**Product**
A crawler undercarriage: a self-propelled base on two tracks that carries a customer's drill, crusher or work platform (the "host").

**Who needs it, and why**
- Builders of special machines, who have an engine and hydraulics but no running gear of their own.
- They order one at a time and repair in ordinary workshops, so wear parts must be replaceable singly, with common bearings, seals and screws.
- About 50 a year. Mid-priced: cost matters, but less than days lost on site.

**Load and travel**
- Host: 5,000 kg in all. On rough ground one row of its feet may carry everything.
- Climbs 30 degrees fully loaded, and turns on the spot.
- At least 1.5 km/h at full pull, and 3 km/h on firm, level ground.
- Stops and holds on the slope when the host closes its travel valves or loses pressure.

**Size and mass**
- At most 3.5 m long, 2.2 m wide and 800 mm high, for transport.
- At least 190 mm of clearance between the tracks.
- Own mass at most 1,500 kg.
- Four lifting points, each good for 2 t, for lifting the base alone.

**Ground and weather**
- Mud, rubble, rain and stones; also asphalt and concrete, which it must not damage.
- At most 60 kPa on soft ground.

**Fits the host**
- Four feet in two rows, 1,500 mm apart along the travel. Each foot straddles a member 120 mm wide and takes two M20 cross bolts, 40 mm below its sole, 450 and 550 mm from the centreline.
- Oil for each track: 40 L/min at 275 bar through two G1/2 lines, with a case drain and a speed signal in G1/4. The host's hose ends are male.
- No electric supply or signals.

**Service**
- Track tension is set, and hoses are changed, with hand tools and the tracks on.

# The design

**What the load asks of two tracks**

I expect the base to weigh about 1,690 kg, so 6,690 kg, or 65.6 kN, stands on the ground. On 30 degrees the slope takes 65.6 × sin 30 = 33 kN. With a tenth of the weight for rolling, the tracks must pull about 39 kN.

With 22 links of 101.6 mm on the ground, each track bears on 2,235 mm. Shoes 300 mm wide give 65.6 kN / (2 × 2.235 × 0.3 m²) = 49 kPa. Shoes of 250 mm would give 59 kPa, which leaves nothing for a heavier host. The gauge of 1,700 mm then makes the base 2,000 mm wide.

Turning on the spot, at a friction of 0.7, takes 0.7 × 65.6 × 2.235 / 4 = 26 kN m. Over the gauge that is 15 kN a track, and about 18 kN with rolling.

**Steel chain with separate pads**

A rubber belt is lighter and kind to asphalt, but one deep cut scraps the whole loop. I take a bought steel link chain, a forged steel shoe on every link, and a rubber pad on every shoe, held by two studs. A torn pad is changed with a spanner. The price is mass: chains, shoes and pads come to an estimated 650 kg.

**The host sits between the tracks**

Beams laid over the tracks would need their tops near 780 mm. I run two tubes, 120 × 80 × 10 mm, into the side frames instead, with their tops at 308 mm. That keeps the host low on a slope. If one tube takes all 5,000 kg, each end bends it with 24.5 kN × 0.35 m = 8.6 kN m. On a section modulus of 77 cm³, which allows for the tube's round corners, that is about 112 MPa.

**Side frames: a deep channel, open below**

A closed box with rollers hung beneath it would leave them open to stones and shut the tensioner in. Each frame is therefore a channel, 160 wide and 400 mm deep, in 8 mm S355. Its skirts reach down past the rollers' axles, and mud can fall out. Overall bending is small: over a ridge under the frame's middle, 16.5 kN × 0.75 m gives about 23 MPa. The ends decide the details.

At the nose the idler needs an 80 mm slot in the top, which leaves two cheeks. A 15 mm doubler round the slot and a 15 mm tie below the guide rails stiffen them. At the rear, a welded bracket with a 20 mm drive plate carries the drive, and two webs tie it to the outer skirt.

**Wheels that live in mud**

Eight bottom rollers a track carry 65.6 / 16 = 4.1 kN each on average. Over a ridge, one may briefly take a whole track's 33 kN. They run on bronze bushes in oil behind floating face seals, because a greased bush with a lip seal would soon grind itself out in mud. The idler has the same arrangement, on a 50 mm axle. Two small carrier rollers hold up the top run; they are lightly loaded and use ball bearings.

**Pull from a small, fast motor**

A slow motor straight on the sprocket would need more than 0.9 litres a turn, and a brake for the full slope torque of 16.4 kN × 0.204 m = 3.35 kN m. Behind a 37.1:1 gear the brake needs only 90 N m. So I buy a two-speed motor of 44/22 ml a turn, with brake and counterbalance valve built in.

At 275 bar, 44 ml gives 193 N m. Times 37.1, at 75 % overall, that is 5,350 N m at the hub. On the sprocket's 204 mm pitch radius it pulls 26 kN a track, 52 kN together, against the 39 kN needed. The fast speed has half the pull and is for level ground.

One planetary stage with a 14-tooth sun in an 82-tooth ring can't reach this ratio, so two stages share one long ring gear. The ring is the middle of the turning hub. The output stage's carrier is fixed to the spindle by eight 16 mm dowels, each taking 7,300 N m / (8 × 0.066 m) = 14 kN.

Two 160 × 200 × 20 mm angular-contact bearings carry the hub. The chain pulls 8 mm outside the outboard one's middle, so at rated pull it takes about 26 × 32 / 24 = 35 kN. Its life is to be tested.

**Tight in reverse, yet able to give**

Driving backwards, the pull runs round the idler and pushes it back with about 49 kN. Two nested springs, preloaded to 52 kN, hold it there at 75 % efficiency. At the best 84 % the push is 49 × 84 / 75 = 55 kN, and they give way: before release, the pressure in reverse must be limited to below 275 × 52 / 55 = 260 bar. When a stone gets into the chain they give 40 mm, up to 67 kN, before a hard stop.

A grease cylinder between springs and idler sets the tension. Its 56 mm plunger sees 67 kN / 2,463 mm² = 272 bar at the stop. Of its 118 mm stroke a new chain uses 61; the rest takes up 1.6 % of wear, and then one link comes out. A screw adjuster would rust in this place and need a long spanner.

The outer spring fills the channel: 140 mm across, in 144. Its shear at the stop is about 910 MPa, a thin margin.

**Hoses**

Four hoses run from each motor, inside a guarded pocket, to swivel nuts in its front wall, where the host screws on its own. Only the motor's end is fixed; the other slides in a rubber grommet as the hose changes length.

**Fifty a year**

- Frames are laser-cut, folded and welded, with tabs and slots to place the parts. No large tooling pays at this number.
- Each drive bracket is machined after its own welding, so the mill needn't hold a whole frame.
- Rollers, axles and the cylinder are turned from bar; treads and journals are hardened, and journals and bearing seats ground.
- Idler and spindle are sand cast, as their shapes would waste much solid steel.
- Shoes and pads reach 6,500 a year each. That pays for forging dies, with 6 degrees of draft on the shoe, and for a rubber mould.
- Chains, motors, bearings, seals and lifting rings are standard bought parts.

**Building and repairing it**

The beams are welded to the outer skirts while the channels are still open; then the inner skirts slide home and the top seams are closed. The lifting rings and their saddles go on the beams after that, as the inner skirts slide over their places. After painting, each tensioner slides in from the nose as one unit, and the bottom rollers go in from below. Drives, sprockets and hoses follow, then chains, shoes and pads, and last the covers.

In service, the grease valve sits behind a two-screw cover and the hoses behind a three-screw cover. Neither job disturbs the track.

**Check against the brief**

The model that follows has steel tracks with 300 mm shoes. It isn't to be released before the buyer has answered on mass and ground pressure.

- Host of 5,000 kg: the beams hold by calculation, at 24.5 kN × 0.5 m / 77 cm³ = 159 MPa with the ground's push at the shoes' outer edges, against a yield of 355; the whole frame is to be load tested.
- Own mass of 1,500 kg: missed, at an estimated 1,690 kg. The steel tracks are the main cause. Rubber belts in their place could weigh at most 650 − 190 = 460 kg the pair, which a belt maker must still confirm, and one deep cut would scrap a loop: the buyer is asked whether he prefers them or accepts the extra mass.
- Length: met, 3,157 mm, and 3,214 with the idler fully forward, of 3,500. Width: met, 2,000 mm of 2,200. Height: met, 683 mm of 800.
- Clearance: met, 228 mm under the beams, and 206 with the pads worn away, against 190.
- Ground pressure: met with the host's weight centred, 49 kPa of 60 with the shoes sunk in. Missed when one row of feet carries everything: the loaded end then sees over 100 kPa. That would take shoes wider than 300 × 100 / 60 = 500 mm, which on this gauge exceed the 2.2 m, so the buyer is asked whether this load ever occurs on soft ground.
- Speed: met, about 1.85 and 3.7 km/h before leakage, which may take 19 % before they fall to 1.5 and 3.
- Slope and turning: met for pull, 52 kN against 39, and 26 kN a track against 18. Grip depends on the ground, and the brake's hold is to be tested, once the motor's maker has confirmed at least 90 N m.
- Lifting points: to be proof loaded at 1.5 × 2 = 3 t each. On the frames' outer sides the top shoes would overhang the rings by 55 mm, and slings would need a spreader wider than the base. The rings therefore sit on top of the cross beams, 650 mm from the centreline and 50 mm inside the shoes' edges, where the legs of an ordinary sling lean inward and clear the shoes. At 3 t a ring bends its beam with 29.4 kN × 0.2 m = 5.9 kN m, less than the host's 8.6. The saddles begin 84 mm beyond the outer bolts of the host's feet, which must end short of them.
- Host's feet, oil connections and no electrics: met, with 120 mm tubes 1,500 mm apart, M20 holes 40 mm down at 450 and 550 mm, and G1/2 and G1/4 nuts. A tube may measure 121.2 mm, so the feet need play.
- Paving and mud: to be tested.
- Tension and hoses with the tracks on: met, through the two screwed covers. Pads, shoes and rollers also change singly.
- Price: not costed; quotes are needed before release.

Some weak spots stay open. The outer spring has an estimated safety of only 1.1 for 100,000 full strokes: both springs need more coils, with the reaction plate further back. A 15 kN side load on one nose cheek gives an estimated 335 MPa with the idler right forward, close to the steel's yield of 355: the doubler and tie must become thicker. The rollers stand three chain pitches apart, so on hard ground the frame rises and falls by an estimated 1 to 3 mm at each link. Each output carrier is reamed together with its spindle, and the two can only be replaced as a pair. The buyer is asked whether these last two points suit him; if not, the rollers' spacing and the dowelled joint must change.

design.py (build123d, millimetres) builds the pieces and their assembly, and ends with product, the parts list, where each made piece names the folder of its shop programs. Its other words: bodies: what moves as one, the first standing still; joins: how the copies of a body hold; joints: a tree, each at 0 in the pose drawn; stops: copies that meet at the end of a range; couples: gears, screws, belts and cables; rolls: how it runs on the floor; springs: their two ends; cables: drawn only; order: each copy with the way it comes from, and how far; show: about six seconds of the product at work; along: threaded on before the wire is fixed; carries: the load of its use; yearly: how many are made in a year; spec: the ratings, loads, sizes and flows of such a product; drives: what moves each axis; tools: tool points with their payload; tolerances: datums, sizes and fits that matter, by piece. Part 1 of 4:

FILE: design.py
"""Steel crawler undercarriage for 5,000 kg: two padded link tracks, each with its own hydraulic planetary drive.

x runs forward from the drive axis, y to the left, z up. On each track, w runs from its middle toward the machine's middle.
"""
import functools
import math

from build123d import *


# Layout
GAUGE = 1700
RIGHT, LEFT = 1, -1
SIDES = (RIGHT, LEFT)
DRIVE_Z, IDLER_Z = 415, 424
ROLLER_XS = [228 + 305 * k for k in range(8)]
CARRIER_XS, CARRIER_Z = (865, 1735), 550
BEAM_XS, BEAM_Z = (565, 2065), 268
MASS_KG, PAYLOAD_KG = 1500, 5000
EDGE_BREAK = 0.3  # on cut edges that a hand meets, where the piece isn't tumbled

# Chain, pitch 101.6: u runs along a link from its bush to its pin, v from the pins toward the rail
PITCH = 101.6
RAIL_V, SHOE_V = 30, 25
LINK_IN, LINK_STEP, LINK_OUT, LINK_GAP, LINK_BOSS_R = 18, 31, 45, 1, 23
CHAIN_BUSH_D, CHAIN_PIN_D, CHAIN_PLAY = 30, 18, 0.3
SHOE_BOLT_US, SHOE_BOLT_Y, SHOE_BOLT_HOLE = (34, 68), 31.5, 10.5
WINDOW_W, WINDOW_H, LINK_SEAT_T = 16.6, 30, 8  # a window keeps its nut from turning
REAR_RAMP_LINKS, GROUND_LINKS, FRONT_RAMP_LINKS, IDLER_LINKS = 3, 22, 4, 4
SPROCKET_LINKS, FALL_LINKS, LEVEL_LINKS, NOSE_LINKS = 5, 8, 11, 8
FIRST_PIN_ANGLE = 101

# Shoe and pad; the shoe is drop forged with draft, where a mill would roll its section
SHOE_W, SHOE_L, SHOE_T, SHOE_DRAFT = 300, 96, 6, 6
LIP_L, LIP_RISE, LIP_NOTCH = 13, 5, 11
GROUSER_US, GROUSER_H, GROUSER_FOOT, GROUSER_TIP = (19, 51, 85), 12, 10, 6
PAD_U, PAD_H, PAD_BAND = 55, 22, 7
PAD_BASE, PAD_TREAD, PAD_EDGE_R = (80, 294), (50, 246), 2.5
LUG_W, LUG_L = 16, 14
CORE_SIZE, CORE_T, CORE_R, CORE_HOLE_D, CORE_SINK_D, CORE_HOLE_YS = (74, 260), 4, 6, 16, 21, (-70, -35, 0, 35, 70)
STUD_Y, STUD_D, STUD_L, STUD_HOLE = 105, 12, 55, 14.5
BRIDGE_FOOT, BRIDGE_TIP, SHOE_FILLET = 32, 28, 2
PIN_Z = PAD_H + GROUSER_H + SHOE_T + SHOE_V

# Side frame: two folded skirts, butt-welded along the top, where a brake can't fold so deep a channel
FRAME_HALF, SKIRT_T, FOLD_R, FOLD_K = 80, 8, 16, 0.43
FRAME_BOTTOM, FRAME_TOP = 125, 525
INSIDE = FRAME_HALF - SKIRT_T
FOLD_Y, FOLD_Z = INSIDE - FOLD_R, FRAME_TOP - SKIRT_T - FOLD_R
BEAK_X, BEAK_Z, BEAK_PLATE_L = 170, 220, 100
RAMP_X, NOSE_X, NOSE_Z, NOSE_R, FLANGE_END_X = 2386, 2706, 340, 30, 2670
# With its doubler and tie, one cheek of the fork takes 15 kN from the side at 290 MPa, and at 335 with the idler right forward
IDLER_CUT_X, IDLER_CUT_R = 2400, 40
NOTCH_W, NOTCH_ANGLE = 72, 60
DOUBLER_XS, DOUBLER_HALF, DOUBLER_T, DOUBLER_TIP, DOUBLER_TAPER = (2355, 2655), 70, 15, 56, 60
TIE_XS, TIE_Z, TIE_T, TIE_TIP, TIE_TAPER = (2330, 2620), 330, 15, 62, 140
SHELF_L, SHELF_T, SHELF_CUT_R = 180, 8, 52
SLOT_PLAY = 0.4
RAIL_X0, RAIL_TAB_X1, RAIL_X1, RAIL_T, RAIL_GAP = 2325, 2660, 2704, 20, 76
RAIL_IN, RAIL_PROUD, RAIL_TOE, RAIL_BEVELS, RAIL_DIP_X, RAIL_DIP_L, RAIL_DIP = 60, 18, 5, (45, 110), 2455, 70, 6
RAIL_ZS = [IDLER_Z + k * (RAIL_GAP + RAIL_T) / 2 for k in (-1, 1)]
SEAT_T, SEAT_Z0, SEAT_Z1, SEAT_END, SEAT_PLAY = 10, 150, 195, 45, 0.2
RIB_XS, RIB_T, RIB_BOTTOM, RIB_HOLE_D, RIB_TAB_W, REACTION_T = (1040, 1200), 8, 215, 80, 60, 20
GREASE_X, GREASE_WINDOW_D, GREASE_COVER_D, GREASE_COVER_T, GREASE_SCREW_R = 2024, 100, 140, 4, 58
RING_Y, RING_BAR_D, RING_W, RING_CORNER_R, RING_SIDE, RING_KG = 650, 14, 66, 21, 26, 2000  # on the cross beams, between the host's feet and the shoes
SADDLE_W, SADDLE_T, SADDLE_R, SADDLE_LEG = 30, 8, 7.5, 7.5

# Motor pocket. Beside its welds, the rated pull gives 130 to 180 MPa, and full recoil 220
BASE_X, BASE_T, BASE_H, BASE_PROUD = 238, 20, 220, 10
DRIVE_PLATE_R, DRIVE_PLATE_T, DRIVE_PLATE_W0 = 170, 20, 82
SPOT_FACE_D, SPOT_FACE, JIG_HOLE_D, JIG_HOLE_PCD = 264, 2, 9, 288
GUARD_R, GUARD_T, GUARD_W1, GUARD_SLOPE = 163, 8, 200, 14
MOTOR_COVER_R, MOTOR_COVER_T = 158, 4
TAB_W, TAB_L, TAB_T, TAB_HOLE_AT, TAB_ALONG = 30, 34, 8, 20, 102
GUSSET_L, GUSSET_H, GUSSET_TIP, GUSSET_T, GUSSET_Z = 100, 40, 10, 12, 76
WEB_T, WEB_ROOT, WEB_KNEE_W, WEB_KNEE, WEB_TIP = 12, 70, 25, 30, 10
WEB_Z = BASE_H / 2 - 2 - WEB_T / 2
DRAIN_D = 12
DRIVE_PLATE_W1 = DRIVE_PLATE_W0 + DRIVE_PLATE_T
GUARD_DEPTH = GUARD_W1 - DRIVE_PLATE_W1

# Cross beams: EN 10210 tube, whose size may be 1 % over
BEAM_SIZE, BEAM_WALL, BEAM_R, BEAM_PLAY = (120, 80), 10, 15, 0.6
BEAM_L = GAUGE + 2 * INSIDE
HOST_BOLT, HOST_SINK_D, HOST_BOLT_YS = 20, 23, (-550, -450, 450, 550)
COLLAR_PLATE_RIM, COLLAR_PLATE_T = 12, 10

# Hoses, in pairs above and below the motor: ISO 228 G1/2 working lines, and G1/4 drain and pilot. port, w: its place on the motor, along x and w;
# legs: of the swept end on the motor; wall: its grommet's w, and height from the drive axis; hole: the grommet's; nut, crimp: lengths of the swivel nut and of a ferrule
WORK = dict(d=20.955, pitch=1.814, flats=27, ferrule=27, hose=22, hole=38, port=-14, w=152, legs=(38, 58), wall=(152, 68), nut=21, crimp=34)
SIGNAL = dict(d=13.157, pitch=1.337, flats=19, ferrule=18, hose=14, hole=28, port=22, w=178, legs=(30, 44), wall=(170, 24), nut=18, crimp=26)
LINES = WORK, SIGNAL
FITTING_HEX, FITTING_THREAD, SWIVEL_THREAD, SWIVEL_NECK, SWIVEL_PROUD = 14, 12, 11, 3, 18
GROMMET_WALL, GROMMET_LIP = 3, 3

# Bottom rollers
TREAD_D, ROLLER_FLANGE_D, WAIST_D, ROLLER_HALF = 100, 120, 84, 56
FLANGE_ROOT, FLANGE_TIP, TREAD_IN, WAIST_HALF = 46.5, 49, 15, 11
# Rollers and idlers run in oil on two bushes, behind floating face seals. seat: a bush's, along w; chamber: the oil's, between the seats;
# seal: bore, outside and fitted height; floor: w of the collar's thrust face; cup: the collar's rim, which runs in the wheel as a labyrinth
ROLLER = dict(half=ROLLER_HALF, journal=35, bush=42, seat=(15, 37), flange=48, chamber=60, seal=(50, 73, 19), floor=56, cup=83, bolt=14)
IDLER = dict(half=43, journal=50, bush=58, seat=(11, 43), flange=66, chamber=80, seal=(68, 94, 19), floor=46, cup=102, bolt=12)
OIL_GROOVE_W, OIL_GROOVE, LABYRINTH, LOAD_RING_SQUEEZE = 3, 1, 1, 0.3
AXLE_END_D, COLLAR_D, COLLAR_L, COLLAR_BACK, THRUST_PLAY, SHIM_D, SHIM_T = 30, 60, 15, 5, 0.3, 58, 1
RUNNING, PRESS, BUSH_PRESS, CAP_PRESS, PIN_PRESS, BALL_PRESS, MAIN_PRESS = 0.08, 0.05, 0.07, 0.08, 0.04, 0.015, 0.05
BUSH_CLOSES = 0.06  # what a bush's bore loses when it is pressed in
AXLE_THREAD, OIL_WAY_D, CROSS_HOLE_D = 31, 7, 5
AXLE_PLUG_D, AXLE_PLUG_PITCH, AXLE_PLUG_L, AXLE_PLUG_AT, AXLE_PLUG_TAPPED = 8, 1, 8, 38, 48  # DIN 906
ROLLER_BOLT_L = 35
ROLLER_Z = PIN_Z + RAIL_V + TREAD_D / 2

# Carrier rollers on 6205 bearings, in oil, behind a seal with a dust lip and a labyrinth packed with grease
CARRIER_D, CARRIER_W0, CARRIER_W1, CARRIER_WAIST_D = 76, -46, 52, 46
BALL_BORE, BALL_D, BALL_W, BALL_RING_DS, BALL_WS = 25, 52, 15, (33.6, 34.1), (-35, 16)
CARRIER_SEAL_BORE, CARRIER_SEAL_W, CARRIER_SEAL_AT, CAP_T, BALL_SHOULDER_D, CARRIER_AXLE_THREAD = 35, 7, 42, 5, 31, 27
SHIELD_D, SHIELD_W0, SHIELD_GROOVE_D, SHIELD_GROOVE_WS = 51, 44, 47, (45.5, 49)
NARROW_GROOVE, WHEEL_RELIEF = 2, 0.5
CLIP_GROOVE_D, CLIP_GROOVE_W, CLIP_T, CLIP_LUG = 23.9, 1.3, 1.2, 4.4  # DIN 471, 25 mm
BLOCK_T, BLOCK_TOP, BLOCK_BEVEL, WASHER_D, WASHER_T = 25, 28, 14, 40, 8

# Idler and tensioner, inside the nose
IDLER_D, IDLER_HALF, IDLER_FLANGE_HALF, RAIL_WEAR = 300, 36, 15, 5
IDLER_FLANGE_D = IDLER_D + 2 * (RAIL_V - CHAIN_BUSH_D / 2 - RAIL_WEAR)  # it clears the chain's bushes until rails and treads have lost RAIL_WEAR
IDLER_HUB_D, IDLER_HUB_HALF, IDLER_WEB_HALF, IDLER_RIM_D, CAST_DRAFT = 118, IDLER["half"], 10, 256, 3
IDLER_ROOT_R, IDLER_HOLE_D, IDLER_HOLE_PCD, IDLER_HOLES = 2, 9, 210, 8
SLIDE_H, SLIDE_T, SLIDE_BACK, SLIDE_FRONT, SLIDE_BEVEL, SLIDE_PLAY, SLIDE_THREAD = 74, 25, 180, 45, 12, 1, 24
YOKE_T, YOKE_BOSS_D, YOKE_HOLE_D, YOKE_BOLT_Z = 25, 90, 52, 20
PUSH_D, PUSH_L, PUSH_BORE, PUSH_SPIGOT = 60, 110, 38, 20
# Full pull in reverse loads the idler with 49 kN. The two springs hold it with 52 kN, and give 40 mm at 67 kN, so that the chain can ride over a packed sprocket
SPRING_D, SPRING_WIRE, SPRING_COILS, SPRING_FITTED, SPRING_FREE, RECOIL = 140, 28, 15.5, 600, 736, 40  # 39 kN of preload, 50.5 kN at full recoil
INNER_D, INNER_WIRE, INNER_COILS, INNER_FITTED, INNER_FREE = 80, 16, 27.5, 588, 727  # 13 and 16.5 kN more
# Both are hot coiled from 51CrV4, shot peened and preset. Inside their coils the shear runs from about 710 MPa to 910 at full recoil
SPRING_FLANGE_T, SPRING_STEP_D, SPRING_GUIDE_D, SPRING_GUIDE_L, SEAT_SPIGOT_D, SEAT_SPIGOT, SEAT_BORE = 16, 82, 46, 45, 60, 18, 24.5
ROD_D, ROD_BODY_D, ROD_SCREWED, ROD_TAPPED, ROD_PROUD, ROD_THREAD_L, ROD_RELIEF_D, ROD_RELIEF = 24, 44, 32, 37, 44, 60, 19.6, 6
ROD_WASHER, ROD_LOCK_NUT_T = (25, 44, 4), 12
# A new chain takes 61 mm of the stroke. The other 57 take up 107 mm of wear (1.6 %); then one link comes out, and the chain runs on to 3 %
CYLINDER_D, CYLINDER_BORE, CYLINDER_FLOOR, CYLINDER_STEP, CYLINDER_WELL_D, STROKE = 90, 68, 28, 50, 50, 118
GLAND_D, GLAND_PITCH, GLAND_SCREWED, GLAND_HEAD, GLAND_BORE, GLAND_RELIEF_D, GLAND_RELIEF, GLAND_TAPPED, MOUTH_D = 70, 2, 30, 64, 56.5, 66.5, 5, 34, 59
GLAND_RING_D, GLAND_RING_CORD, GLAND_RING_SEAT, HOOK_HOLE_D, HOOK_HOLE, HOOK_HOLE_AT, HOOK_HOLES = 72, 3, 2.4, 8, 6, 12, 4  # squeezed 20 %
KEY_T, KEY_FLAT, KEY_PLAY, KEY_HALF, KEY_BELOW, KEY_GAP, KEY_R = 8, 39, 0.3, 58, 58, 3, 8
VALVE_W, VALVE_SEAT, VALVE_SEAT_D, VALVE_THREAD, VALVE_PITCH, VALVE_STUD, COPPER_T = 40, 42, 24, 14, 1.5, 16, 1.5
PISTON_D, PISTON_PLAY, PISTON_L, PISTON_HEAD_D, PISTON_HEAD_L, PISTON_SPIGOT_D, PISTON_SPIGOT_L, PISTON_BEVEL = 56, 0.05, 236, 64, 16, 40, 25, (6, 20)
# Places in the gland, from its shoulder
PISTON_SEAL_D, PISTON_SEAL_H, PISTON_SEAL_AT = 71, 10, 36
WEAR_RING_D, WEAR_RING_H, WEAR_RING_ATS, WEAR_RING_SPLIT = 59, 10, (-24, 42), 2
WIPER_D, WIPER_H, WIPER_AT, WIPER_LIP = 64.6, 5, 56.5, 8
CYLINDER_L = CYLINDER_STEP + PISTON_HEAD_L + STROKE + GLAND_SCREWED
SLIDE_W0 = INSIDE - SLIDE_PLAY - SLIDE_T

# Sprocket: 25 teeth, of which every second one takes a bush
SPROCKET_TEETH, SPROCKET_T, SPROCKET_TIP_D, SPROCKET_PLAY, FLANK_ANGLE = 25, 25, 428, 0.3, 24
SPROCKET_RECESS_D, SPROCKET_RECESS, SPROCKET_PCD, CIRCLE_BOLTS = 330, 4, 274, 12
SPROCKET_STEP = 720 / SPROCKET_TEETH
SPROCKET_R = PITCH / 2 / math.sin(math.radians(SPROCKET_STEP / 2))

# Final drive, 37.1 : 1; places along w. Pairs of sizes are the input stage's and the output stage's
HUB_D, COVER_W0, RING_W0, RING_W1 = 252, -132, -115, -15
HUB_FLANGE_D, HUB_FLANGE_T, HUB_SKIRT_D, HUB_PCD, HUB_THREAD, HUB_SCREW_L = 298, 20, 240, 230, 17, 120
RING_PILOT_D, RING_PILOT, HUB_DOWELS, DOWEL_D, DOWEL_L, DOWEL_SUNK = 213, 4, 2, 10, 20, 11
PLUG_R, PLUG_ANGLES, PLUG_SEAT_D, PLUG_SEAT, COVER_DISH_D, COVER_DISH = 82, (120, 210, 300), 22, 4, 52, 2
COVER_SPIGOT_D, COVER_SPIGOT, COVER_HOLLOW_D, COVER_SINK_D, COVER_SINK = 200, 2, 194, 17.5, 10.5
MODULE, RING_TEETH, SUN_TEETH, PLANET_TEETH, PLANETS, PLANET_STARTS = 2.5, 82, (14, 18), (34, 32), (3, 4), (0, 45)
PRESSURE_ANGLE, SUN_SHIFT, BACKLASH, GEAR_GAP, RING_TIP = 20, 0.2, 0.15, 0.5, 0.9
PLANET_BS, PLANET_BORES, RACE_DS, NEEDLE_LS, PIN_DS = (18, 46), (37, 45), (30, 35), (16, 20), (20, 25)  # K30x37x16, and two K35x45x20
PIN_PLAY, NEEDLE_PLAY, NEEDLE_SPACER_T, THRUST_DS, THRUST_T, END_PLAY, SUN_WASHER = 0.04, 0.03, 5, (47, 52), 1, 0.25, (25, 42)  # AS3047, AS3552, AS2542
CAGE_DS, CUP_DS, CHEEK_TS, HOLDER_TS, HOLDER_BORES, PILLAR_WS, POCKET_GAP = (156, 196), (100, 132), (10, 14), (8, 10), (44, 54), (56, 68), 1.5
HOLDER_SCREWS, HOLDER_SCREW_LS, HOLDER_SCREW_ATS, PILLAR_THREADS, PILLAR_DOWEL_SUNK = (8, 10), (20, 25), ((66, 9), (87, 11)), (15, 18), 13
BRONZE_D, BRONZE_T, BRONZE_BORE = 76, 3, 15
CAGE_PILOT_D, CAGE_PILOT, CAGE_BORE, WASHER_SUNK, CAGE_SCREW_R, CAGE_SCREW_ANGLE, CAGE_SCREW_L, CAGE_SINK_D, CAGE_SINK = 50, 4, 28, 0.5, 46, 20, 30, 20, 13
# The output carrier's eight solid dowels take its peak torque of 7,300 N m alone, with 14 kN each: 70 MPa of shear, and 80 MPa on their holes
CAGE_DOWEL_D, CAGE_DOWEL_OVER, CAGE_DOWEL_L, CAGE_DOWEL_R, CAGE_DOWEL_ANGLE, CAGE_DOWEL_SUNK = 16, 0.015, 32, 66, 17, 18.5
SUN_NECK_D, SUN_NECK_L, SUN_BORE, SUN_NOSE_D = 20, 14, 26, 26
# The motor's socket is the involute spline JIS D 2001, 25 x 18 x 1.25: stub teeth of 20 degrees, fitted on their flanks
SPLINE_MODULE, SPLINE_TEETH, SPLINE_SHIFT, SPLINE_L, SPLINE_BACKLASH = 1.25, 18, 0.8, 20, 0.06
# Root and tip in modules from the pitch circle. The hob cuts the shaft's root 0.3 mm deeper than the standard asks
SPLINE_ROOT, SPLINE_TIP, SOCKET_ROOT, SOCKET_TIP = 1.25 - SPLINE_SHIFT, 0.9, 0, 1.15
MAIN_BORE, MAIN_D, MAIN_W, MAIN_WS, MAIN_BALL_D, MAIN_BALLS, MAIN_LAND = 160, 200, 20, (-2, 22), 11, 40, 6  # 71832
MAIN_SHIM_T, MAIN_SHIM_BLANK = 2, 3
FACE_SEAL, FACE_SEAL_W0, SPINDLE_LAND_D, SPINDLE_RIM_D, SPINDLE_RIM = (172, 212, 25), 42, 170, 222, 6
SPINDLE_FLANGE_D, SPINDLE_PCD, SPIGOT_D, SPINDLE_W1, SPINDLE_FLOOR_W = 262, 236, 176, 106, 26
MOTOR_D, MOTOR_FLANGE_D, MOTOR_FLANGE_T, MOTOR_PCD, MOTOR_THREAD, MOTOR_SCREW_ANGLES = 120, 170, 14, 148, 25, (60, 120, 240, 300)
VALVE_BLOCK, MOTOR_SHAFT_D = (120, 108, 70), 40
MOTOR_RING_CORD, MOTOR_RING_GROOVE, MOTOR_RING_W = 3, (2.4, 4.1), 94  # squeezed 20 %
ORBITS = [MODULE * (s + p) / 2 for s, p in zip(SUN_TEETH, PLANET_TEETH)]
SIDE_GAP = THRUST_T + END_PLAY
SPINDLE_W0, SPLINE_W0, FACE_SEAL_W = MAIN_WS[0] - MAIN_SHIM_T, SPINDLE_FLOOR_W + 1, FACE_SEAL_W0 + FACE_SEAL[2] / 2
SPINDLE_RIM_W0 = FACE_SEAL_W + LABYRINTH / 2
SPINDLE_FLANGE_W0, SPINDLE_FLANGE_W1 = SPINDLE_RIM_W0 + SPINDLE_RIM, DRIVE_PLATE_W0 + SPOT_FACE
CARRIER_RATIO = -RING_TEETH / SUN_TEETH[1]
MOTOR_RATIO = CARRIER_RATIO + (CARRIER_RATIO - 1) * RING_TEETH / SUN_TEETH[0]

# ISO metric screws: pitch, clearance hole, spanner size, head height, nut height, socket head, socket
METRIC = {8: (1.25, 9, 13, 5.3, 6.8, 13, 6), 10: (1.5, 11, 16, 6.4, 8.4, 16, 8), 12: (1.75, 13.5, 18, 7.5, 10.8, 18, 10),
          14: (2, 15.5, 21, 8.8, 12.8, 21, 12), 20: (2.5, 22, 30, 12.5, 18, 30, 17), 24: (3, 26, 36, 15, 21.5, 36, 19)}
COUNTERSUNK = {8: (17.9, 5), 12: (26.9, 8)}  # ISO 10642: head, socket
UP = (Align.CENTER, Align.CENTER, Align.MIN)
DOWN = (Align.CENTER, Align.CENTER, Align.MAX)


def polar(r, angle, centre=(0, 0)):
    return centre[0] + r * math.cos(math.radians(angle)), centre[1] + r * math.sin(math.radians(angle))


def circle_of(pcd, count, start=0):
    return [polar(pcd / 2, start + 360 * k / count) for k in range(count)]


def run(a, b, links):
    """The pins of a straight run of links after a, up to b."""
    return [(a[0] + (b[0] - a[0]) * k / links, a[1] + (b[1] - a[1]) * k / links) for k in range(1, links + 1)]


def lay_chain():
    """The pins round one track, and the place along the frame at which the idler draws the chain tight."""
    seated = [polar(SPROCKET_R, FIRST_PIN_ANGLE + k * SPROCKET_STEP, (0, DRIVE_Z)) for k in range(SPROCKET_LINKS + 1)]
    reach = lambda pin, links, z: (pin[0] + math.sqrt((links * PITCH) ** 2 - (pin[1] - z) ** 2), z)
    heel = reach(seated[-1], REAR_RAMP_LINKS, PIN_Z)
    toe = reach(heel, GROUND_LINKS, PIN_Z)
    low = reach(seated[0], FALL_LINKS, CARRIER_Z + CARRIER_D / 2 + RAIL_V)
    high = reach(low, LEVEL_LINKS, low[1])
    r = math.hypot(IDLER_D / 2 + RAIL_V, PITCH / 2)
    step = 2 * math.degrees(math.asin(PITCH / 2 / r))
    near, far = RAMP_X + 200, NOSE_X
    while far - near > 1e-7:
        x = (near + far) / 2
        d = math.dist(toe, (x, IDLER_Z))
        first = math.atan2(toe[1] - IDLER_Z, toe[0] - x) + math.acos((d * d + r * r - (FRONT_RAMP_LINKS * PITCH) ** 2) / (2 * d * r))
        wrapped = [polar(r, math.degrees(first) + k * step, (x, IDLER_Z)) for k in range(IDLER_LINKS + 1)]
        near, far = (x, far) if math.dist(wrapped[-1], high) < NOSE_LINKS * PITCH else (near, x)
    pins = (seated + run(seated[-1], heel, REAR_RAMP_LINKS) + run(heel, toe, GROUND_LINKS) + run(toe, wrapped[0], FRONT_RAMP_LINKS) + wrapped[1:]
            + run(wrapped[-1], high, NOSE_LINKS) + run(high, low, LEVEL_LINKS) + run(low, seated[0], FALL_LINKS)[:-1])
    return pins, x


PINS, IDLER_X = lay_chain()
LINKS = len(PINS)
LINK_ANGLES = [math.degrees(math.atan2(b[1] - a[1], b[0] - a[0])) for a, b in zip(PINS, PINS[1:] + PINS[:1])]
LINK_PLACES = [Pos(x, 0, z) * Rot(0, -angle, 0) for (x, z), angle in zip(PINS, LINK_ANGLES)]
YOKE_X = IDLER_X - SLIDE_BACK - YOKE_T
PISTON_X, CYLINDER_X = YOKE_X - PUSH_L, GREASE_X - VALVE_W
SPRING_X = CYLINDER_X - SPRING_FITTED
REACTION_X = SPRING_X - SPRING_FLANGE_T
ROD_X, ROD_WASHER_X = CYLINDER_X - SPRING_GUIDE_L + ROD_SCREWED, REACTION_X - SEAT_SPIGOT
ROD_L = ROD_X - ROD_WASHER_X + ROD_PROUD
SPRING_STEP = (SPRING_FITTED - INNER_FITTED) / 2
ROD_STOP = ROD_SCREWED + SPRING_FITTED - 2 * SPRING_GUIDE_L - RECOIL
ADJUST = PISTON_X - PISTON_L - CYLINDER_X - CYLINDER_STEP
GLAND_X = CYLINDER_X + CYLINDER_L


def cage_faces(stage, back):
    """A planet carrier along w: its holder's outer face, its pillars' ends, and both faces of its cheek."""
    cheek = back - CHEEK_TS[stage]
    ends = cheek - PLANET_BS[stage] - 2 * SIDE_GAP
    return ends - HOLDER_TS[stage], ends, cheek, back


CAGE_WS = cage_faces(0, cage_faces(1, SPINDLE_W0)[0] - SIDE_GAP), cage_faces(1, SPINDLE_W0)
PLANET_WS = [faces[1] + SIDE_GAP for faces in CAGE_WS]


# Sketches that several pieces share

def chamfered(points):
    """Corners (r, z), where a third number is the corner's chamfer."""
    corners = []
    for before, (r, z, *size), after in zip(points[-1:] + points[:-1], points, points[1:] + points[:1]):
        for other in (before, after) if size else ():
            part = size[0] / math.dist((r, z), other[:2])
            corners.append((r + (other[0] - r) * part, z + (other[1] - z) * part))
        corners += [] if size else [(r, z)]
    return corners


def both_ends(half):
    """A section that is the same to both sides of z = 0."""
    return half + [(r, -z, *size) for r, z, *size in reversed(half) if z]


def half_section(points):
    return Plane.XZ * Face(Wire.make_polygon(chamfered(points)))


def outline(points):
    return Face(Wire.make_polygon(points if sum(a[0] * b[1] - a[1] * b[0] for a, b in zip(points, points[1:] + points[:1])) > 0 else points[::-1]))


def tooth_flank(module, teeth, shift, thinner, root, tip):
    """Radius and half angle of an involute tooth at the foot, the middle and the top of its flank."""
    pressure, r = math.radians(PRESSURE_ANGLE), module * teeth / 2
    base = r * math.cos(pressure)
    involute = lambda angle: math.tan(angle) - angle
    half = (module * (math.pi / 2 + 2 * shift * math.tan(pressure)) - thinner) / (2 * r) + involute(pressure)
    foot, top = max(base, r - root * module), r + tip * module
    return [(at, math.degrees(half - involute(math.acos(base / at)))) for at in (foot, 0.58 * foot + 0.42 * top, top)]


def gear_outline(module, teeth, shift=0, thinner=BACKLASH, root=None, tip=None):
    """Involute teeth, the first on the x axis; root and tip in modules from the pitch circle."""
    root, tip = (1.25 - shift, 1 + shift) if root is None else (root, tip)
    flank, floor, edges = tooth_flank(module, teeth, shift, thinner, root, tip), module * (teeth / 2 - root), []
    for k in range(teeth):
        at, step = 360 * k / teeth, 360 / teeth
        rise, fall = [polar(r, at - a) for r, a in flank], [polar(r, at + a) for r, a in flank]
        gap = [polar(floor, at + a) for a in (flank[0][1], step / 2, step - flank[0][1])]
        edges += [Edge.make_three_point_arc(*p) for p in (rise, (rise[2], polar(flank[2][0], at), fall[2]), fall[::-1], gap)]
        if flank[0][0] > floor + 1e-6:
            edges += [Edge.make_line(fall[0], gap[0]), Edge.make_line(gap[2], polar(flank[0][0], at + step - flank[0][1]))]
    return Face(Wire.combine(edges)[0])


def pear(radius, front, slope):
    """Round behind the drive axis, with straight flanks that close in toward x = front."""
    top, nose = polar(radius, 90 - slope), (radius - front * math.sin(math.radians(slope))) / math.cos(math.radians(slope))
    return Face(Wire([Edge.make_three_point_arc(top, (-radius, 0), (top[0], -top[1])), *Wire.make_polygon([(top[0], -top[1]), (front, -nose), (front, nose), top], close=False).edges()]))


def tapped(d, depth):
    """Half section of a blind tapped hole, from its mouth at z = 0 down: the thread, then three pitches of core hole."""
    pitch = METRIC[d][0]
    return [(0, 0), (d / 2, 0), (d / 2, -depth), ((d - pitch) / 2, -depth), ((d - pitch) / 2, -depth - 3 * pitch), (0, -depth - 3 * pitch)]


def tapped_hole(d, depth):
    return Solid.revolve(half_section(tapped(d, depth)), 360, Axis.Z)


# Track

def make_link():
    """An offset link: its narrow end takes the bush, its wide end the pin, and the shoe's nuts sit in its two windows."""
    boss, step = LINK_BOSS_R, LINK_STEP + LINK_GAP
    with BuildPart() as link:
        with BuildSketch(Plane.XZ):
            with Locations((PITCH / 2, 0)):
                SlotCenterToCenter(PITCH, 2 * boss)
            Polygon((-boss * 0.8, boss * 0.6), (boss * 0.6, -boss), (boss, -SHOE_V), (PITCH - boss, -SHOE_V), (PITCH - boss * 0.6, -boss),
                    (PITCH + boss * 0.8, boss * 0.6), (PITCH + 7, RAIL_V), (-7, RAIL_V), align=None)
            with Locations(*[(u, LINK_SEAT_T - SHOE_V + WINDOW_H / 2) for u in SHOE_BOLT_US]):
                Rectangle(WINDOW_W, WINDOW_H, mode=Mode.SUBTRACT)
            Circle(CHAIN_BUSH_D / 2, mode=Mode.SUBTRACT)
            with Locations((PITCH, 0)):
                Circle(CHAIN_PIN_D / 2, mode=Mode.SUBTRACT)
        extrude(amount=-LINK_OUT)
        with BuildSketch():
            Polygon((-boss, LINK_IN), (PITCH / 2, LINK_IN), (PITCH - boss - 3, LINK_IN + 4), (PITCH - boss - 1, step), (PITCH + boss, step), (PITCH + boss, LINK_OUT),
                    (PITCH / 2, LINK_OUT), (boss + 3, LINK_OUT - 4), (boss + 1, LINK_STEP), (-boss, LINK_STEP), align=None)
        extrude(amount=RAIL_V, both=True, mode=Mode.INTERSECT)
        with Locations(*[(u, SHOE_BOLT_Y, -SHOE_V) for u in SHOE_BOLT_US]):
            Cylinder(SHOE_BOLT_HOLE / 2, LINK_SEAT_T, align=UP, mode=Mode.SUBTRACT)
    return link.part


def make_track_chain():
    """The link assembly as sold: pairs of forged links on pressed bushes and pins, closed by a master pin."""
    with BuildPart() as bush:
        with BuildSketch(Plane.XZ):
            Circle(CHAIN_BUSH_D / 2)
            Circle((CHAIN_PIN_D + CHAIN_PLAY) / 2, mode=Mode.SUBTRACT)
        extrude(amount=LINK_STEP, both=True)
    with BuildPart() as pin:
        Cylinder(CHAIN_PIN_D / 2, 2 * LINK_OUT, rotation=(90, 0, 0))
    link = make_link()
    pitch = [link, mirror(link, Plane.XZ), bush.part, pin.part]
    return Compound([place * piece.solid() for place in LINK_PLACES for piece in pitch])


SHOE_BOLT_SPOTS = [(u, k * SHOE_BOLT_Y) for k in (-1, 1) for u in SHOE_BOLT_US]
STUD_SPOTS = [(sum(GROUSER_US[:2]) / 2, k * STUD_Y) for k in (-1, 1)]
SHOE_BACK = [(0, LIP_RISE), (LIP_L, 0), (SHOE_L, 0)]


def make_shoe_forging():
    """A triple-grouser shoe, back up at z = 0; its lip turns in toward the chain and is notched for the links. The pad's studs clamp through two bridges."""
    lean = math.tan(math.radians(SHOE_DRAFT))
    grousers = [(u + k * w / 2, -SHOE_T - h) for u in GROUSER_US[::-1] for k, w, h in ((1, GROUSER_FOOT, 0), (1, GROUSER_TIP, GROUSER_H), (-1, GROUSER_TIP, GROUSER_H), (-1, GROUSER_FOOT, 0))]
    bridge = [(BRIDGE_TIP / 2, -GROUSER_H), (BRIDGE_FOOT / 2, 0), (BRIDGE_FOOT / 2 + 2 * SHOE_FILLET, 0), (BRIDGE_FOOT / 2 + 2 * SHOE_FILLET, SHOE_T / 2)]
    with BuildPart() as shoe:
        with BuildSketch(Plane.XZ) as section:
            Polygon(*(SHOE_BACK + [(SHOE_L - SHOE_T * lean, -SHOE_T)] + grousers[:-1] + [(LIP_L + 1, -SHOE_T), (SHOE_T * lean, LIP_RISE - SHOE_T)])[::-1], align=None)
            fillet([v for v in section.vertices() if v.Y <= -SHOE_T + 1e-6 and v.X < SHOE_L - 1], SHOE_FILLET)
        extrude(amount=SHOE_W / 2, both=True)
        with BuildSketch(Plane.YZ.offset(GROUSER_US[0])) as bridges:
            with Locations(*[(y, -SHOE_T) for _, y in STUD_SPOTS]):
                Polygon(*[(-y, z) for y, z in bridge[::-1]], *bridge, align=None)
            fillet([v for v in bridges.vertices() if v.Y < -SHOE_T + 1e-6 and abs(abs(v.X) - STUD_Y) < BRIDGE_FOOT / 2 + 1], SHOE_FILLET)
        extrude(amount=GROUSER_US[1] - GROUSER_US[0])
        with BuildSketch(Plane.XY.offset(LIP_RISE)):
            with Locations((SHOE_L / 2, 0)):
                Rectangle(SHOE_L + 10, SHOE_W)
            with Locations((0, SHOE_BOLT_Y), (0, -SHOE_BOLT_Y)):
                Rectangle(2 * (LIP_NOTCH - 1), LINK_OUT - LINK_IN + 3, mode=Mode.SUBTRACT)
        extrude(amount=-LIP_RISE - SHOE_T - GROUSER_H, taper=SHOE_DRAFT, mode=Mode.INTERSECT)
    return shoe.part


def make_shoe():
    with BuildPart() as shoe:
        add(make_shoe_forging())
        with Locations(*SHOE_BOLT_SPOTS):
            Hole(SHOE_BOLT_HOLE / 2)
        with Locations(*STUD_SPOTS):
            Hole(STUD_HOLE / 2)
    return shoe.part


def make_pad_core():
    """The steel back of a pad, which lies on the grousers. The rubber is bonded to it, and fills its countersunk holes like rivets."""
    with BuildPart() as core:
        with BuildSketch():
            RectangleRounded(*CORE_SIZE, CORE_R)
        extrude(amount=-CORE_T)
        with Locations(*[(0, y) for y in CORE_HOLE_YS]):
            CounterSinkHole(CORE_HOLE_D / 2, CORE_SINK_D / 2, counter_sink_angle=90)
    return core.part


def make_pad():
    """Rubber, tread down, with a bevel all round and lugs that close the shoe's valleys at both ends."""
    with BuildPart() as pad:
        for depth, size in ((0, PAD_BASE), (PAD_BAND, [s - 1 for s in PAD_BASE]), (PAD_H, PAD_TREAD)):
            with BuildSketch(Plane.XY.offset(-depth)):
                Rectangle(*size)
        loft(ruled=True)
        fillet(pad.edges().group_by(Axis.Z)[0], PAD_EDGE_R)
        with BuildSketch():
            with Locations(*[(u - PAD_U, k * (PAD_BASE[1] - LUG_L - 2) / 2) for u in SHOE_BOLT_US for k in (-1, 1)]):
                Rectangle(LUG_W, LUG_L)
        extrude(amount=GROUSER_H, taper=3)
        add(make_pad_core(), mode=Mode.SUBTRACT)
    return pad.part


# Frame

BASE_X1, BASE_Z0 = BASE_X + BASE_T, DRIVE_Z - BASE_H / 2
GREASE_SCREW_SPOTS = [(GREASE_X + k * GREASE_SCREW_R, IDLER_Z) for k in (-1, 1)]
BULKHEADS = [*[(x - RIB_T / 2, RIB_T) for x in RIB_XS], (REACTION_X - REACTION_T / 2, REACTION_T)]
BEAM_WINDOW = [side + 2 * BEAM_PLAY for side in BEAM_SIZE]
NOTCH_DEPTH = math.radians(NOTCH_ANGLE) * (FOLD_R + FOLD_K * SKIRT_T)
NOTCH_R = (NOTCH_W ** 2 / 4 + NOTCH_DEPTH ** 2) / (2 * NOTCH_DEPTH)


def skirt_web(outer):
    """The upright part of a skirt, in x and z, up to where the fold begins."""
    with BuildSketch() as web:
        Polygon((BEAK_X, FRAME_BOTTOM), (RAMP_X, FRAME_BOTTOM), (NOSE_X, NOSE_Z), (NOSE_X, FOLD_Z), (BASE_X1, FOLD_Z), (BASE_X1, BASE_Z0), (BASE_X, BASE_Z0), (BEAK_X, BEAK_Z), align=None)
        fillet(web.vertices().group_by(Axis.X)[-1], NOSE_R)
        fillet(web.vertices().group_by(Axis.X)[0].sort_by(Axis.Y)[0], SKIRT_T)
        with Locations(*[(x, ROLLER_Z) for x in ROLLER_XS]):
            Circle(METRIC[ROLLER["bolt"]][1] / 2, mode=Mode.SUBTRACT)
        with Locations(*[((RAIL_X0 + RAIL_TAB_X1) / 2, z) for z in RAIL_ZS]):
            Rectangle(RAIL_TAB_X1 - RAIL_X0 + 2 * SLOT_PLAY, RAIL_T + 2 * SLOT_PLAY, mode=Mode.SUBTRACT)
        if outer:
            with Locations((GREASE_X, IDLER_Z)):
                Circle(GREASE_WINDOW_D / 2, mode=Mode.SUBTRACT)
        else:
            with Locations(*[(x, BEAM_Z) for x in BEAM_XS]):
                RectangleRounded(*BEAM_WINDOW, BEAM_R, mode=Mode.SUBTRACT)
    return web.sketch


def fork_cut():
    """The idler's slot along the frame's middle, round at its root and open toward the nose."""
    return Pos(IDLER_CUT_X + NOSE_X / 2, 0) * Face(SlotOverall(NOSE_X, 2 * IDLER_CUT_R, mode=Mode.PRIVATE).wire())


def round_notch(x):
    """The round end of the notch under a carrier roller, which dies out in the fold."""
    rims = []
    for part in (0, 0.3, 0.55, 0.75, 0.88, 0.95, 0.99):
        half, angle = math.sqrt(NOTCH_R ** 2 - (NOTCH_R - NOTCH_DEPTH * (1 - part)) ** 2), 90 + NOTCH_ANGLE * part
        ends = [polar(r, angle, (-FOLD_Y, FOLD_Z)) for r in (FOLD_R - 2, FOLD_R + SKIRT_T + 2)]
        rims.append(Wire.make_polygon([(x - half, *ends[0]), (x + half, *ends[0]), (x + half, *ends[1]), (x - half, *ends[1])]))
    return Solid.make_loft(rims)


@functools.cache
def skirt(outer):
    """Half a side frame, standing on the -y side of its track; the bulkheads' tabs lie in notches of its top edge. The free edges of its web are dressed, the welded ones left square."""
    with BuildPart() as half:
        with BuildSketch(Plane.YZ.offset(BASE_X1)):
            with Locations((-FOLD_Y, FOLD_Z)):
                Circle(FOLD_R + SKIRT_T)
                Circle(FOLD_R, mode=Mode.SUBTRACT)
                Rectangle(FRAME_HALF, FRAME_HALF, align=(Align.MAX, Align.MIN), mode=Mode.INTERSECT)
            with Locations((0, FRAME_TOP)):
                Rectangle(FOLD_Y, SKIRT_T, align=Align.MAX)
        extrude(amount=FLANGE_END_X - BASE_X1)
        with BuildSketch(Plane.XY.offset(FRAME_TOP)):
            add(fork_cut())
        extrude(amount=-SKIRT_T, mode=Mode.SUBTRACT)
        for x, thickness in BULKHEADS:
            with Locations((x, 0, FRAME_TOP)):
                Box(thickness + 2 * SLOT_PLAY, RIB_TAB_W + 2 * SLOT_PLAY, SKIRT_T, align=DOWN, mode=Mode.SUBTRACT)
        with Locations(*[(x, 0, FOLD_Z) for x in CARRIER_XS]):
            Box(NOTCH_W, FOLD_Y if outer else FRAME_HALF, FRAME_HALF, align=(Align.CENTER, Align.MAX, Align.MIN), mode=Mode.SUBTRACT)
        if outer:
            add([round_notch(x) for x in CARRIER_XS], mode=Mode.SUBTRACT)
        extrude(Plane.XZ.offset(INSIDE) * skirt_web(outer), SKIRT_T, dir=(0, -1, 0))
        if outer:
            with Locations(*[Pos(x, -FRAME_HALF, z) * Rot(90, 0, 0) for x, z in GREASE_SCREW_SPOTS]):
                Hole(8 / 2, SKIRT_T)
        sides = half.faces().filter_by(Plane.XZ).sort_by(SortBy.AREA)[-2:]
        free = [e for side in sides for e in side.outer_wire().edges() if e.center().Z < BASE_Z0 - 1 or e.center().X > FLANGE_END_X]
        window = [e for e in sides.edges().filter_by(GeomType.CIRCLE) if abs(e.radius - GREASE_WINDOW_D / 2) < 1e-6]
        chamfer(free + window, EDGE_BREAK)
    return half.part


def make_right_outer_skirt():
    return skirt(True)


def make_left_inner_skirt():
    return skirt(False)


def make_left_outer_skirt():
    return mirror(skirt(True), Plane.XZ)


def make_right_inner_skirt():
    return mirror(skirt(False), Plane.XZ)


def make_roller_seat():
    """Welded inside a skirt; its saddles pass the weight to the rollers' collars."""
    with BuildPart() as seat:
        with BuildSketch():
            with Locations((ROLLER_XS[0] - SEAT_END, SEAT_Z0)):
                Rectangle(ROLLER_XS[-1] - ROLLER_XS[0] + 2 * SEAT_END, SEAT_Z1 - SEAT_Z0, align=Align.MIN)
            with Locations(*[(x, ROLLER_Z - SEAT_PLAY) for x in ROLLER_XS]):
                Circle(COLLAR_D / 2 + SEAT_PLAY, mode=Mode.SUBTRACT)
        extrude(amount=SEAT_T)
    return seat.part


def guide_rail_outline():
    tip, toe = FRAME_HALF + RAIL_PROUD, FRAME_HALF + RAIL_TOE
    with BuildSketch() as flat:
        with BuildLine():
            Polyline((RAIL_DIP_X - RAIL_DIP_L / 2, tip), (RAIL_X0 + RAIL_BEVELS[0], tip), (RAIL_X0, toe), (RAIL_X0, RAIL_IN), (RAIL_X1 - 6, RAIL_IN), (RAIL_X1, RAIL_IN + 6), (RAIL_X1, INSIDE),
                     (RAIL_TAB_X1, INSIDE), (RAIL_TAB_X1, toe), (RAIL_TAB_X1 - RAIL_BEVELS[1], tip), (RAIL_DIP_X + RAIL_DIP_L / 2, tip))
            ThreePointArc((RAIL_DIP_X + RAIL_DIP_L / 2, tip), (RAIL_DIP_X, tip - RAIL_DIP), (RAIL_DIP_X - RAIL_DIP_L / 2, tip))
        make_face()
    return flat.sketch


def make_guide_rail():
    """Guides the idler's slide block; its bevelled and waisted tongue passes through the skirt and is welded outside."""
    with BuildPart() as rail:
        extrude(guide_rail_outline(), RAIL_T / 2, both=True)
        chamfer(rail.faces().filter_by(Plane.XY).edges(), EDGE_BREAK)
    return rail.part


def bulkhead(thickness, *holes):
    """A plate across the channel, about the tensioner's axis; its upper corners clear the folds, and its tab is welded from above. Each hole is a diameter and a place."""
    with BuildPart() as plate:
        with BuildSketch() as flat:
            with Locations((0, RIB_BOTTOM - IDLER_Z)):
                Rectangle(2 * INSIDE, FRAME_TOP - SKIRT_T - RIB_BOTTOM, align=(Align.CENTER, Align.MIN))
            chamfer(flat.vertices().group_by(Axis.Y)[-1], FOLD_R)
            with Locations((0, FRAME_TOP - IDLER_Z)):
                Rectangle(RIB_TAB_W, SKIRT_T, align=(Align.CENTER, Align.MAX))
            for d, place in holes:
                with Locations(place):
                    Circle(d / 2, mode=Mode.SUBTRACT)
        extrude(amount=-thickness)
    return plate.part


def make_rib():
    return bulkhead(RIB_T, (RIB_HOLE_D, (0, 0)))


def make_reaction_plate():
    return bulkhead(REACTION_T, (SEAT_SPIGOT_D + 2 * SLOT_PLAY, (0, 0)))


def make_beak_plate():
    with BuildPart() as plate:
        Box(BEAK_PLATE_L, 2 * INSIDE, SKIRT_T, align=(Align.MIN, Align.CENTER, Align.MAX))
    return plate.part


def make_fork_doubler():
    """Lies on the channel round the idler's cut-out, and stiffens both cheeks of the fork against side loads."""
    start, end = DOUBLER_XS
    half = [(start, DOUBLER_HALF), (end - DOUBLER_TAPER, DOUBLER_HALF), (end, DOUBLER_TIP)]
    with BuildPart() as plate:
        with BuildSketch() as flat:
            Polygon(*[(x, -y) for x, y in half], *half[::-1], align=None)
            fillet(flat.vertices().group_by(Axis.X)[0], SKIRT_T)
            add(fork_cut(), mode=Mode.SUBTRACT)
        extrude(amount=DOUBLER_T)
    return plate.part


def make_fork_tie():
    """Joins the skirts under the guide rails, so that the nose is a closed box up to the idler, and each cheek a channel."""
    start, end = TIE_XS
    with BuildPart() as plate:
        with BuildSketch():
            with Locations((start, 0)):
                Rectangle(end - start, 2 * INSIDE, align=(Align.MIN, Align.CENTER))
            add(fork_cut(), mode=Mode.SUBTRACT)
            Polygon((end - TIE_TAPER, IDLER_CUT_R), (end - TIE_TAPER, -IDLER_CUT_R), (end, -TIE_TIP), (end, TIE_TIP), align=None, mode=Mode.SUBTRACT)
        extrude(amount=-TIE_T)
    return plate.part


def make_shelf():
    """Backs the base plate inside the channel, level with the lower bay web, and shares the chain's pull between both skirts."""
    with BuildPart() as plate:
        with BuildSketch():
            Rectangle(SHELF_L, 2 * INSIDE, align=(Align.MIN, Align.CENTER))
            with Locations((SHELF_L, 0)):
                Circle(SHELF_CUT_R, mode=Mode.SUBTRACT)
        extrude(amount=SHELF_T / 2, both=True)
    return plate.part


GROMMET_SPOTS = [(line, line["wall"][0], k * line["wall"][1]) for line in LINES for k in (1, -1)]


def make_base_plate():
    """Closes the channel's rear and is the motor pocket's front wall, through which the hoses leave in grommets; x is w."""
    w0, w1 = -FRAME_HALF - BASE_PROUD, GUARD_W1 + MOTOR_COVER_T
    with BuildPart() as plate:
        with BuildSketch():
            with Locations(((w0 + w1) / 2, 0)):
                RectangleRounded(w1 - w0, BASE_H, 3)
        extrude(amount=BASE_T)
        for line, w, height in GROMMET_SPOTS:
            with Locations((w, height, BASE_T)):
                Hole(line["hole"] / 2)
    return plate.part


def make_bay_web():
    """Along the base plate's upper or lower edge, from the drive plate to the outer skirt, clear of the sprocket's teeth; y is w."""
    with BuildPart() as web:
        with BuildSketch() as flat:
            Polygon((0, -FRAME_HALF), (0, DRIVE_PLATE_W0), (-WEB_ROOT, DRIVE_PLATE_W0), (-WEB_ROOT, DRIVE_PLATE_W0 - WEB_TIP), (-WEB_KNEE, WEB_KNEE_W), (-WEB_TIP, -FRAME_HALF), align=None)
            fillet([v for v in flat.vertices() if abs(v.Y - WEB_KNEE_W) < 1e-6], WEB_ROOT)
        extrude(amount=WEB_T / 2, both=True)
    return web.part


SPINDLE_BOLT_SPOTS = circle_of(SPINDLE_PCD, CIRCLE_BOLTS, 180 / CIRCLE_BOLTS)
JIG_HOLE_SPOTS = circle_of(JIG_HOLE_PCD, 4, 45)


def drive_plate_outline():
    return pear(DRIVE_PLATE_R, BASE_X, GUARD_SLOPE + 2)


def make_drive_plate():
    """The drive's seat is faced, bored and drilled once its bracket is welded, and before that goes on the channel; the four small holes hold the bracket on the mill."""
    with BuildPart() as plate:
        extrude(drive_plate_outline(), DRIVE_PLATE_T, dir=(0, 0, 1))
        chamfer([e for e in plate.faces().filter_by(Plane.XY).edges() if e.center().X < BASE_X - 1], EDGE_BREAK)
        revolve(half_section([(0, 0), (SPOT_FACE_D / 2, 0), (SPOT_FACE_D / 2, SPOT_FACE), (SPIGOT_D / 2 + 1, SPOT_FACE), (SPIGOT_D / 2, SPOT_FACE + 1),
                              (SPIGOT_D / 2, DRIVE_PLATE_T), (0, DRIVE_PLATE_T)]), Axis.Z, mode=Mode.SUBTRACT)
        with Locations(*SPINDLE_BOLT_SPOTS):
            Hole(METRIC[12][1] / 2)
        with Locations(*JIG_HOLE_SPOTS):
            Hole(JIG_HOLE_D / 2)
    return plate.part


GUARD_LEG = (BASE_X - polar(GUARD_R, 90 - GUARD_SLOPE)[0]) / math.cos(math.radians(GUARD_SLOPE))

def make_motor_guard():
    """A strip rolled round the motor, with a drain hole at the bottom. The guard of the other side is the same piece, turned over."""
    outer, inner = [polar(r, 90 - GUARD_SLOPE) for r in (GUARD_R, GUARD_R - GUARD_T)]
    ends = [polar(GUARD_LEG, -GUARD_SLOPE, start) for start in (outer, inner)]
    with BuildPart() as guard:
        with BuildSketch():
            with BuildLine():
                ThreePointArc(outer, (-GUARD_R, 0), (outer[0], -outer[1]))
                ThreePointArc(inner, (GUARD_T - GUARD_R, 0), (inner[0], -inner[1]))
                for k in (1, -1):
                    Polyline(*[(x, k * y) for x, y in (outer, *ends, inner)])
            make_face()
        extrude(amount=GUARD_DEPTH, dir=(0, 0, 1))
        chamfer([e for e in guard.faces().filter_by(Plane.XY).edges() if e.length > 2 * GUARD_T], EDGE_BREAK)
        with Locations(Pos(0, GUARD_R, GUARD_DEPTH / 2) * Rot(-90, 0, 0)):
            Hole(DRAIN_D / 2, 2 * GUARD_T)
    return guard.part


TAB_PLACES = [Rot(0, 0, 180) * Pos(math.sqrt((GUARD_R - GUARD_T) ** 2 - TAB_W ** 2 / 4) - TAB_HOLE_AT, 0),
              *[Rot(0, 0, k * (90 - GUARD_SLOPE)) * Pos(GUARD_R - GUARD_T - TAB_HOLE_AT, -k * TAB_ALONG) for k in (1, -1)]]


def make_cover_tab():
    with BuildPart() as tab:
        with BuildSketch() as flat:
            with Locations((TAB_HOLE_AT, 0)):
                Rectangle(TAB_L, TAB_W, align=(Align.MAX, Align.CENTER))
            fillet(flat.vertices().group_by(Axis.X)[0], TAB_T)
        extrude(amount=-TAB_T)
        Hole(8 / 2)
    return tab.part


def motor_cover_outline():
    with BuildSketch() as flat:
        add(pear(MOTOR_COVER_R, BASE_X - 3, GUARD_SLOPE))
        fillet(flat.vertices().group_by(Axis.X)[-1], 12)
        with Locations(*[tuple(place.position)[:2] for place in TAB_PLACES]):
            Circle(METRIC[8][1] / 2, mode=Mode.SUBTRACT)
    return flat.sketch


def make_motor_cover():
    with BuildPart() as cover:
        extrude(motor_cover_outline(), MOTOR_COVER_T, dir=(0, 0, 1))
        chamfer([e for side in cover.faces().filter_by(Plane.XY) for e in side.outer_wire().edges()], EDGE_BREAK)
    return cover.part


def make_gusset():
    with BuildPart() as gusset:
        extrude(outline([(0, 0), (GUSSET_L, 0), (GUSSET_L, GUSSET_TIP), (GUSSET_TIP, GUSSET_H), (0, GUSSET_H)]), GUSSET_T / 2, both=True)
    return gusset.part


def carrier_block_outline():
    with BuildSketch() as flat:
        with Locations((0, BLOCK_TOP)):
            Rectangle(NOTCH_W - 2 * SLOT_PLAY, CARRIER_Z + BLOCK_TOP - FOLD_Z, align=(Align.CENTER, Align.MAX))
        chamfer(flat.vertices().group_by(Axis.Y)[-1], BLOCK_BEVEL)
    return flat.sketch


def make_carrier_block():
    with BuildPart() as block:
        extrude(carrier_block_outline(), BLOCK_T / 2, both=True)
        Hole(BALL_BORE / 2)
    return block.part


def make_grease_cover():
    with BuildPart() as cover:
        with BuildSketch():
            Circle(GREASE_COVER_D / 2)
            with Locations(*circle_of(2 * GREASE_SCREW_R, 2)):
                Circle(METRIC[8][1] / 2, mode=Mode.SUBTRACT)
        extrude(amount=GREASE_COVER_T)
    return cover.part


def make_lifting_ring():
    """A closed, drop-forged D-ring, with its top on the x axis."""
    half, r = RING_W / 2, RING_CORNER_R
    with BuildPart() as ring:
        with BuildLine() as path:
            for k in (1, -1):
                Line((0, 0), (k * (half - r), 0))
                RadiusArc((k * (half - r), 0), (k * half, -r), k * r)
                Line((k * half, -r), (k * half, -r - RING_SIDE))
            ThreePointArc((half, -r - RING_SIDE), (0, -r - RING_SIDE - half), (-half, -r - RING_SIDE))
        with BuildSketch(Plane.YZ):
            Circle(RING_BAR_D / 2)
        sweep(path=path.wire())
    return ring.part


def make_ring_saddle():
    """Lies over the ring's top, and is welded all round its feet, which stand on z = 0."""
    with BuildPart() as saddle:
        with BuildSketch(Plane.YZ):
            for r, mode in ((SADDLE_R + SADDLE_T, Mode.ADD), (SADDLE_R, Mode.SUBTRACT)):
                SlotCenterToCenter(2 * SADDLE_LEG, 2 * r, rotation=90, mode=mode)
            Rectangle(2 * SADDLE_W, SADDLE_W, align=(Align.CENTER, Align.MAX), mode=Mode.SUBTRACT)
        extrude(amount=SADDLE_W / 2, both=True)
    return saddle.part


def make_cross_beam():
    """Tube through both inner skirts, welded all round to the outer ones before the channels are closed. The host's feet stand on its top, and their cheeks are bolted through it with M20."""
    with BuildPart() as beam:
        with BuildSketch(Plane.XZ):
            RectangleRounded(*BEAM_SIZE, BEAM_R)
            RectangleRounded(*[side - 2 * BEAM_WALL for side in BEAM_SIZE], BEAM_R - BEAM_WALL, mode=Mode.SUBTRACT)
        extrude(amount=BEAM_L / 2, both=True)
        with Locations(*[Pos(k * BEAM_SIZE[0] / 2, y) * Rot(0, 90 * k, 0) for y in HOST_BOLT_YS for k in (1, -1)]):
            CounterSinkHole(METRIC[HOST_BOLT][1] / 2, HOST_SINK_D / 2, 2 * BEAM_WALL, counter_sink_angle=90)
    return beam.part


def make_beam_collar():
    """Half a collar. The two are laid tight on the tube from above and below once the channel is closed, and welded into one."""
    with BuildPart() as collar:
        with BuildSketch():
            RectangleRounded(*[side + 2 * COLLAR_PLATE_RIM for side in BEAM_SIZE], COLLAR_PLATE_T)
            RectangleRounded(BEAM_WINDOW[0], BEAM_SIZE[1], BEAM_R, mode=Mode.SUBTRACT)
            Rectangle(2 * BEAM_SIZE[0], BEAM_SIZE[1], align=(Align.CENTER, Align.MIN), mode=Mode.INTERSECT)
        extrude(amount=COLLAR_PLATE_T)
    return collar.part


# Rollers

def seal_faces(wheel):
    """Along w: the floor of the seal's bore in the wheel, and the lapped faces."""
    return wheel["floor"] - wheel["seal"][2], wheel["floor"] - wheel["seal"][2] / 2


def wheel_bore(wheel):
    """From the oil chamber out to a wheel's end face: the bush's seat, the seal's bore, and the labyrinth round the collar."""
    (start, end), (floor, lapped), seal, lip = wheel["seat"], seal_faces(wheel), wheel["seal"][1] / 2, wheel["cup"] / 2 + LABYRINTH
    nose = [(wheel["flange"] / 2, end), (wheel["flange"] / 2, floor)] if end > floor else []
    return [(wheel["chamber"] / 2, start), (wheel["bush"] / 2, start), (wheel["bush"] / 2, end, 0.5), *nose, (seal, floor), (seal, lapped - LABYRINTH / 2, 0.8),
            (lip, lapped - LABYRINTH / 2), (lip, wheel["half"])]


ROLLER_SECTION = both_ends(wheel_bore(ROLLER) + [(ROLLER_FLANGE_D / 2, ROLLER_HALF, 1.5), (ROLLER_FLANGE_D / 2, FLANGE_TIP), (TREAD_D / 2, FLANGE_ROOT),
                                                 (TREAD_D / 2, TREAD_IN), (WAIST_D / 2, WAIST_HALF)])


def make_bottom_roller():
    with BuildPart() as roller:
        revolve(half_section(ROLLER_SECTION), Axis.Z)
    return roller.part


def bush_section(wheel):
    """z = 0 is the back of the flange, which reaches out to the collar."""
    (start, end), bore, seat, flange = wheel["seat"], (wheel["journal"] + BUSH_CLOSES) / 2, (wheel["bush"] + BUSH_PRESS) / 2, wheel["flange"] / 2
    thrust = wheel["floor"] - THRUST_PLAY - end
    return [(bore, start - end, 0.5), (seat, start - end, 1), (seat, 0), (flange, 0), (flange, thrust, 0.5), (bore, thrust, 0.5)]


def bush(wheel):
    """Two grooves along its bore take oil to the journal, the thrust face and the seal."""
    with BuildPart() as bronze:
        revolve(half_section(bush_section(wheel)), Axis.Z)
        Box(wheel["journal"] + 2 * OIL_GROOVE, OIL_GROOVE_W, 2 * wheel["floor"], mode=Mode.SUBTRACT)
    return bronze.part


def make_flanged_bush():
    return bush(ROLLER)


def make_idler_bush():
    return bush(IDLER)


def collar_section(wheel):
    seal, cup, rim = wheel["seal"][1] / 2, wheel["cup"] / 2, (LABYRINTH - wheel["seal"][2]) / 2
    return [(AXLE_END_D / 2, 0, 0.8), (seal, 0), (seal, rim, 0.8), (cup, rim, 0.5), (cup, COLLAR_BACK, 1), (COLLAR_D / 2, COLLAR_BACK), (COLLAR_D / 2, COLLAR_L, 1), (AXLE_END_D / 2, COLLAR_L, 0.5)]


def collar(wheel):
    """Pressed on an axle's end: its floor takes the wheel's thrust, and its cup holds the fixed half of the seal."""
    with BuildPart() as cup:
        revolve(half_section(collar_section(wheel)), Axis.Z)
    return cup.part


def make_axle_collar():
    return collar(ROLLER)


def make_idler_collar():
    return collar(IDLER)


def axle_half(wheel):
    return wheel["floor"] + COLLAR_L


def axle_section(wheel):
    journal, end = (wheel["journal"] - RUNNING) / 2, (AXLE_END_D + PRESS) / 2
    return both_ends([(journal, wheel["floor"], 0.5), (end, wheel["floor"]), (end, axle_half(wheel), 1), (0, axle_half(wheel))])


def axle(wheel):
    """A fixed axle, tapped at both ends; the wheel is filled with oil through one of them, and a taper plug under the bolt keeps it in."""
    half = axle_half(wheel)
    with BuildPart() as shaft:
        revolve(half_section(axle_section(wheel)), Axis.Z)
        with Locations(Pos(0, 0, half), Pos(0, 0, -half) * Rot(180, 0, 0)):
            add(tapped_hole(wheel["bolt"], AXLE_THREAD), mode=Mode.SUBTRACT)
        with Locations((0, 0, half)):
            Cylinder(OIL_WAY_D / 2, half + OIL_WAY_D, align=DOWN, mode=Mode.SUBTRACT)
            Cylinder(AXLE_PLUG_D / 2, AXLE_PLUG_TAPPED, align=DOWN, mode=Mode.SUBTRACT)
        Cylinder(CROSS_HOLE_D / 2, wheel["journal"], rotation=(0, 90, 0), mode=Mode.SUBTRACT)
    return shaft.part
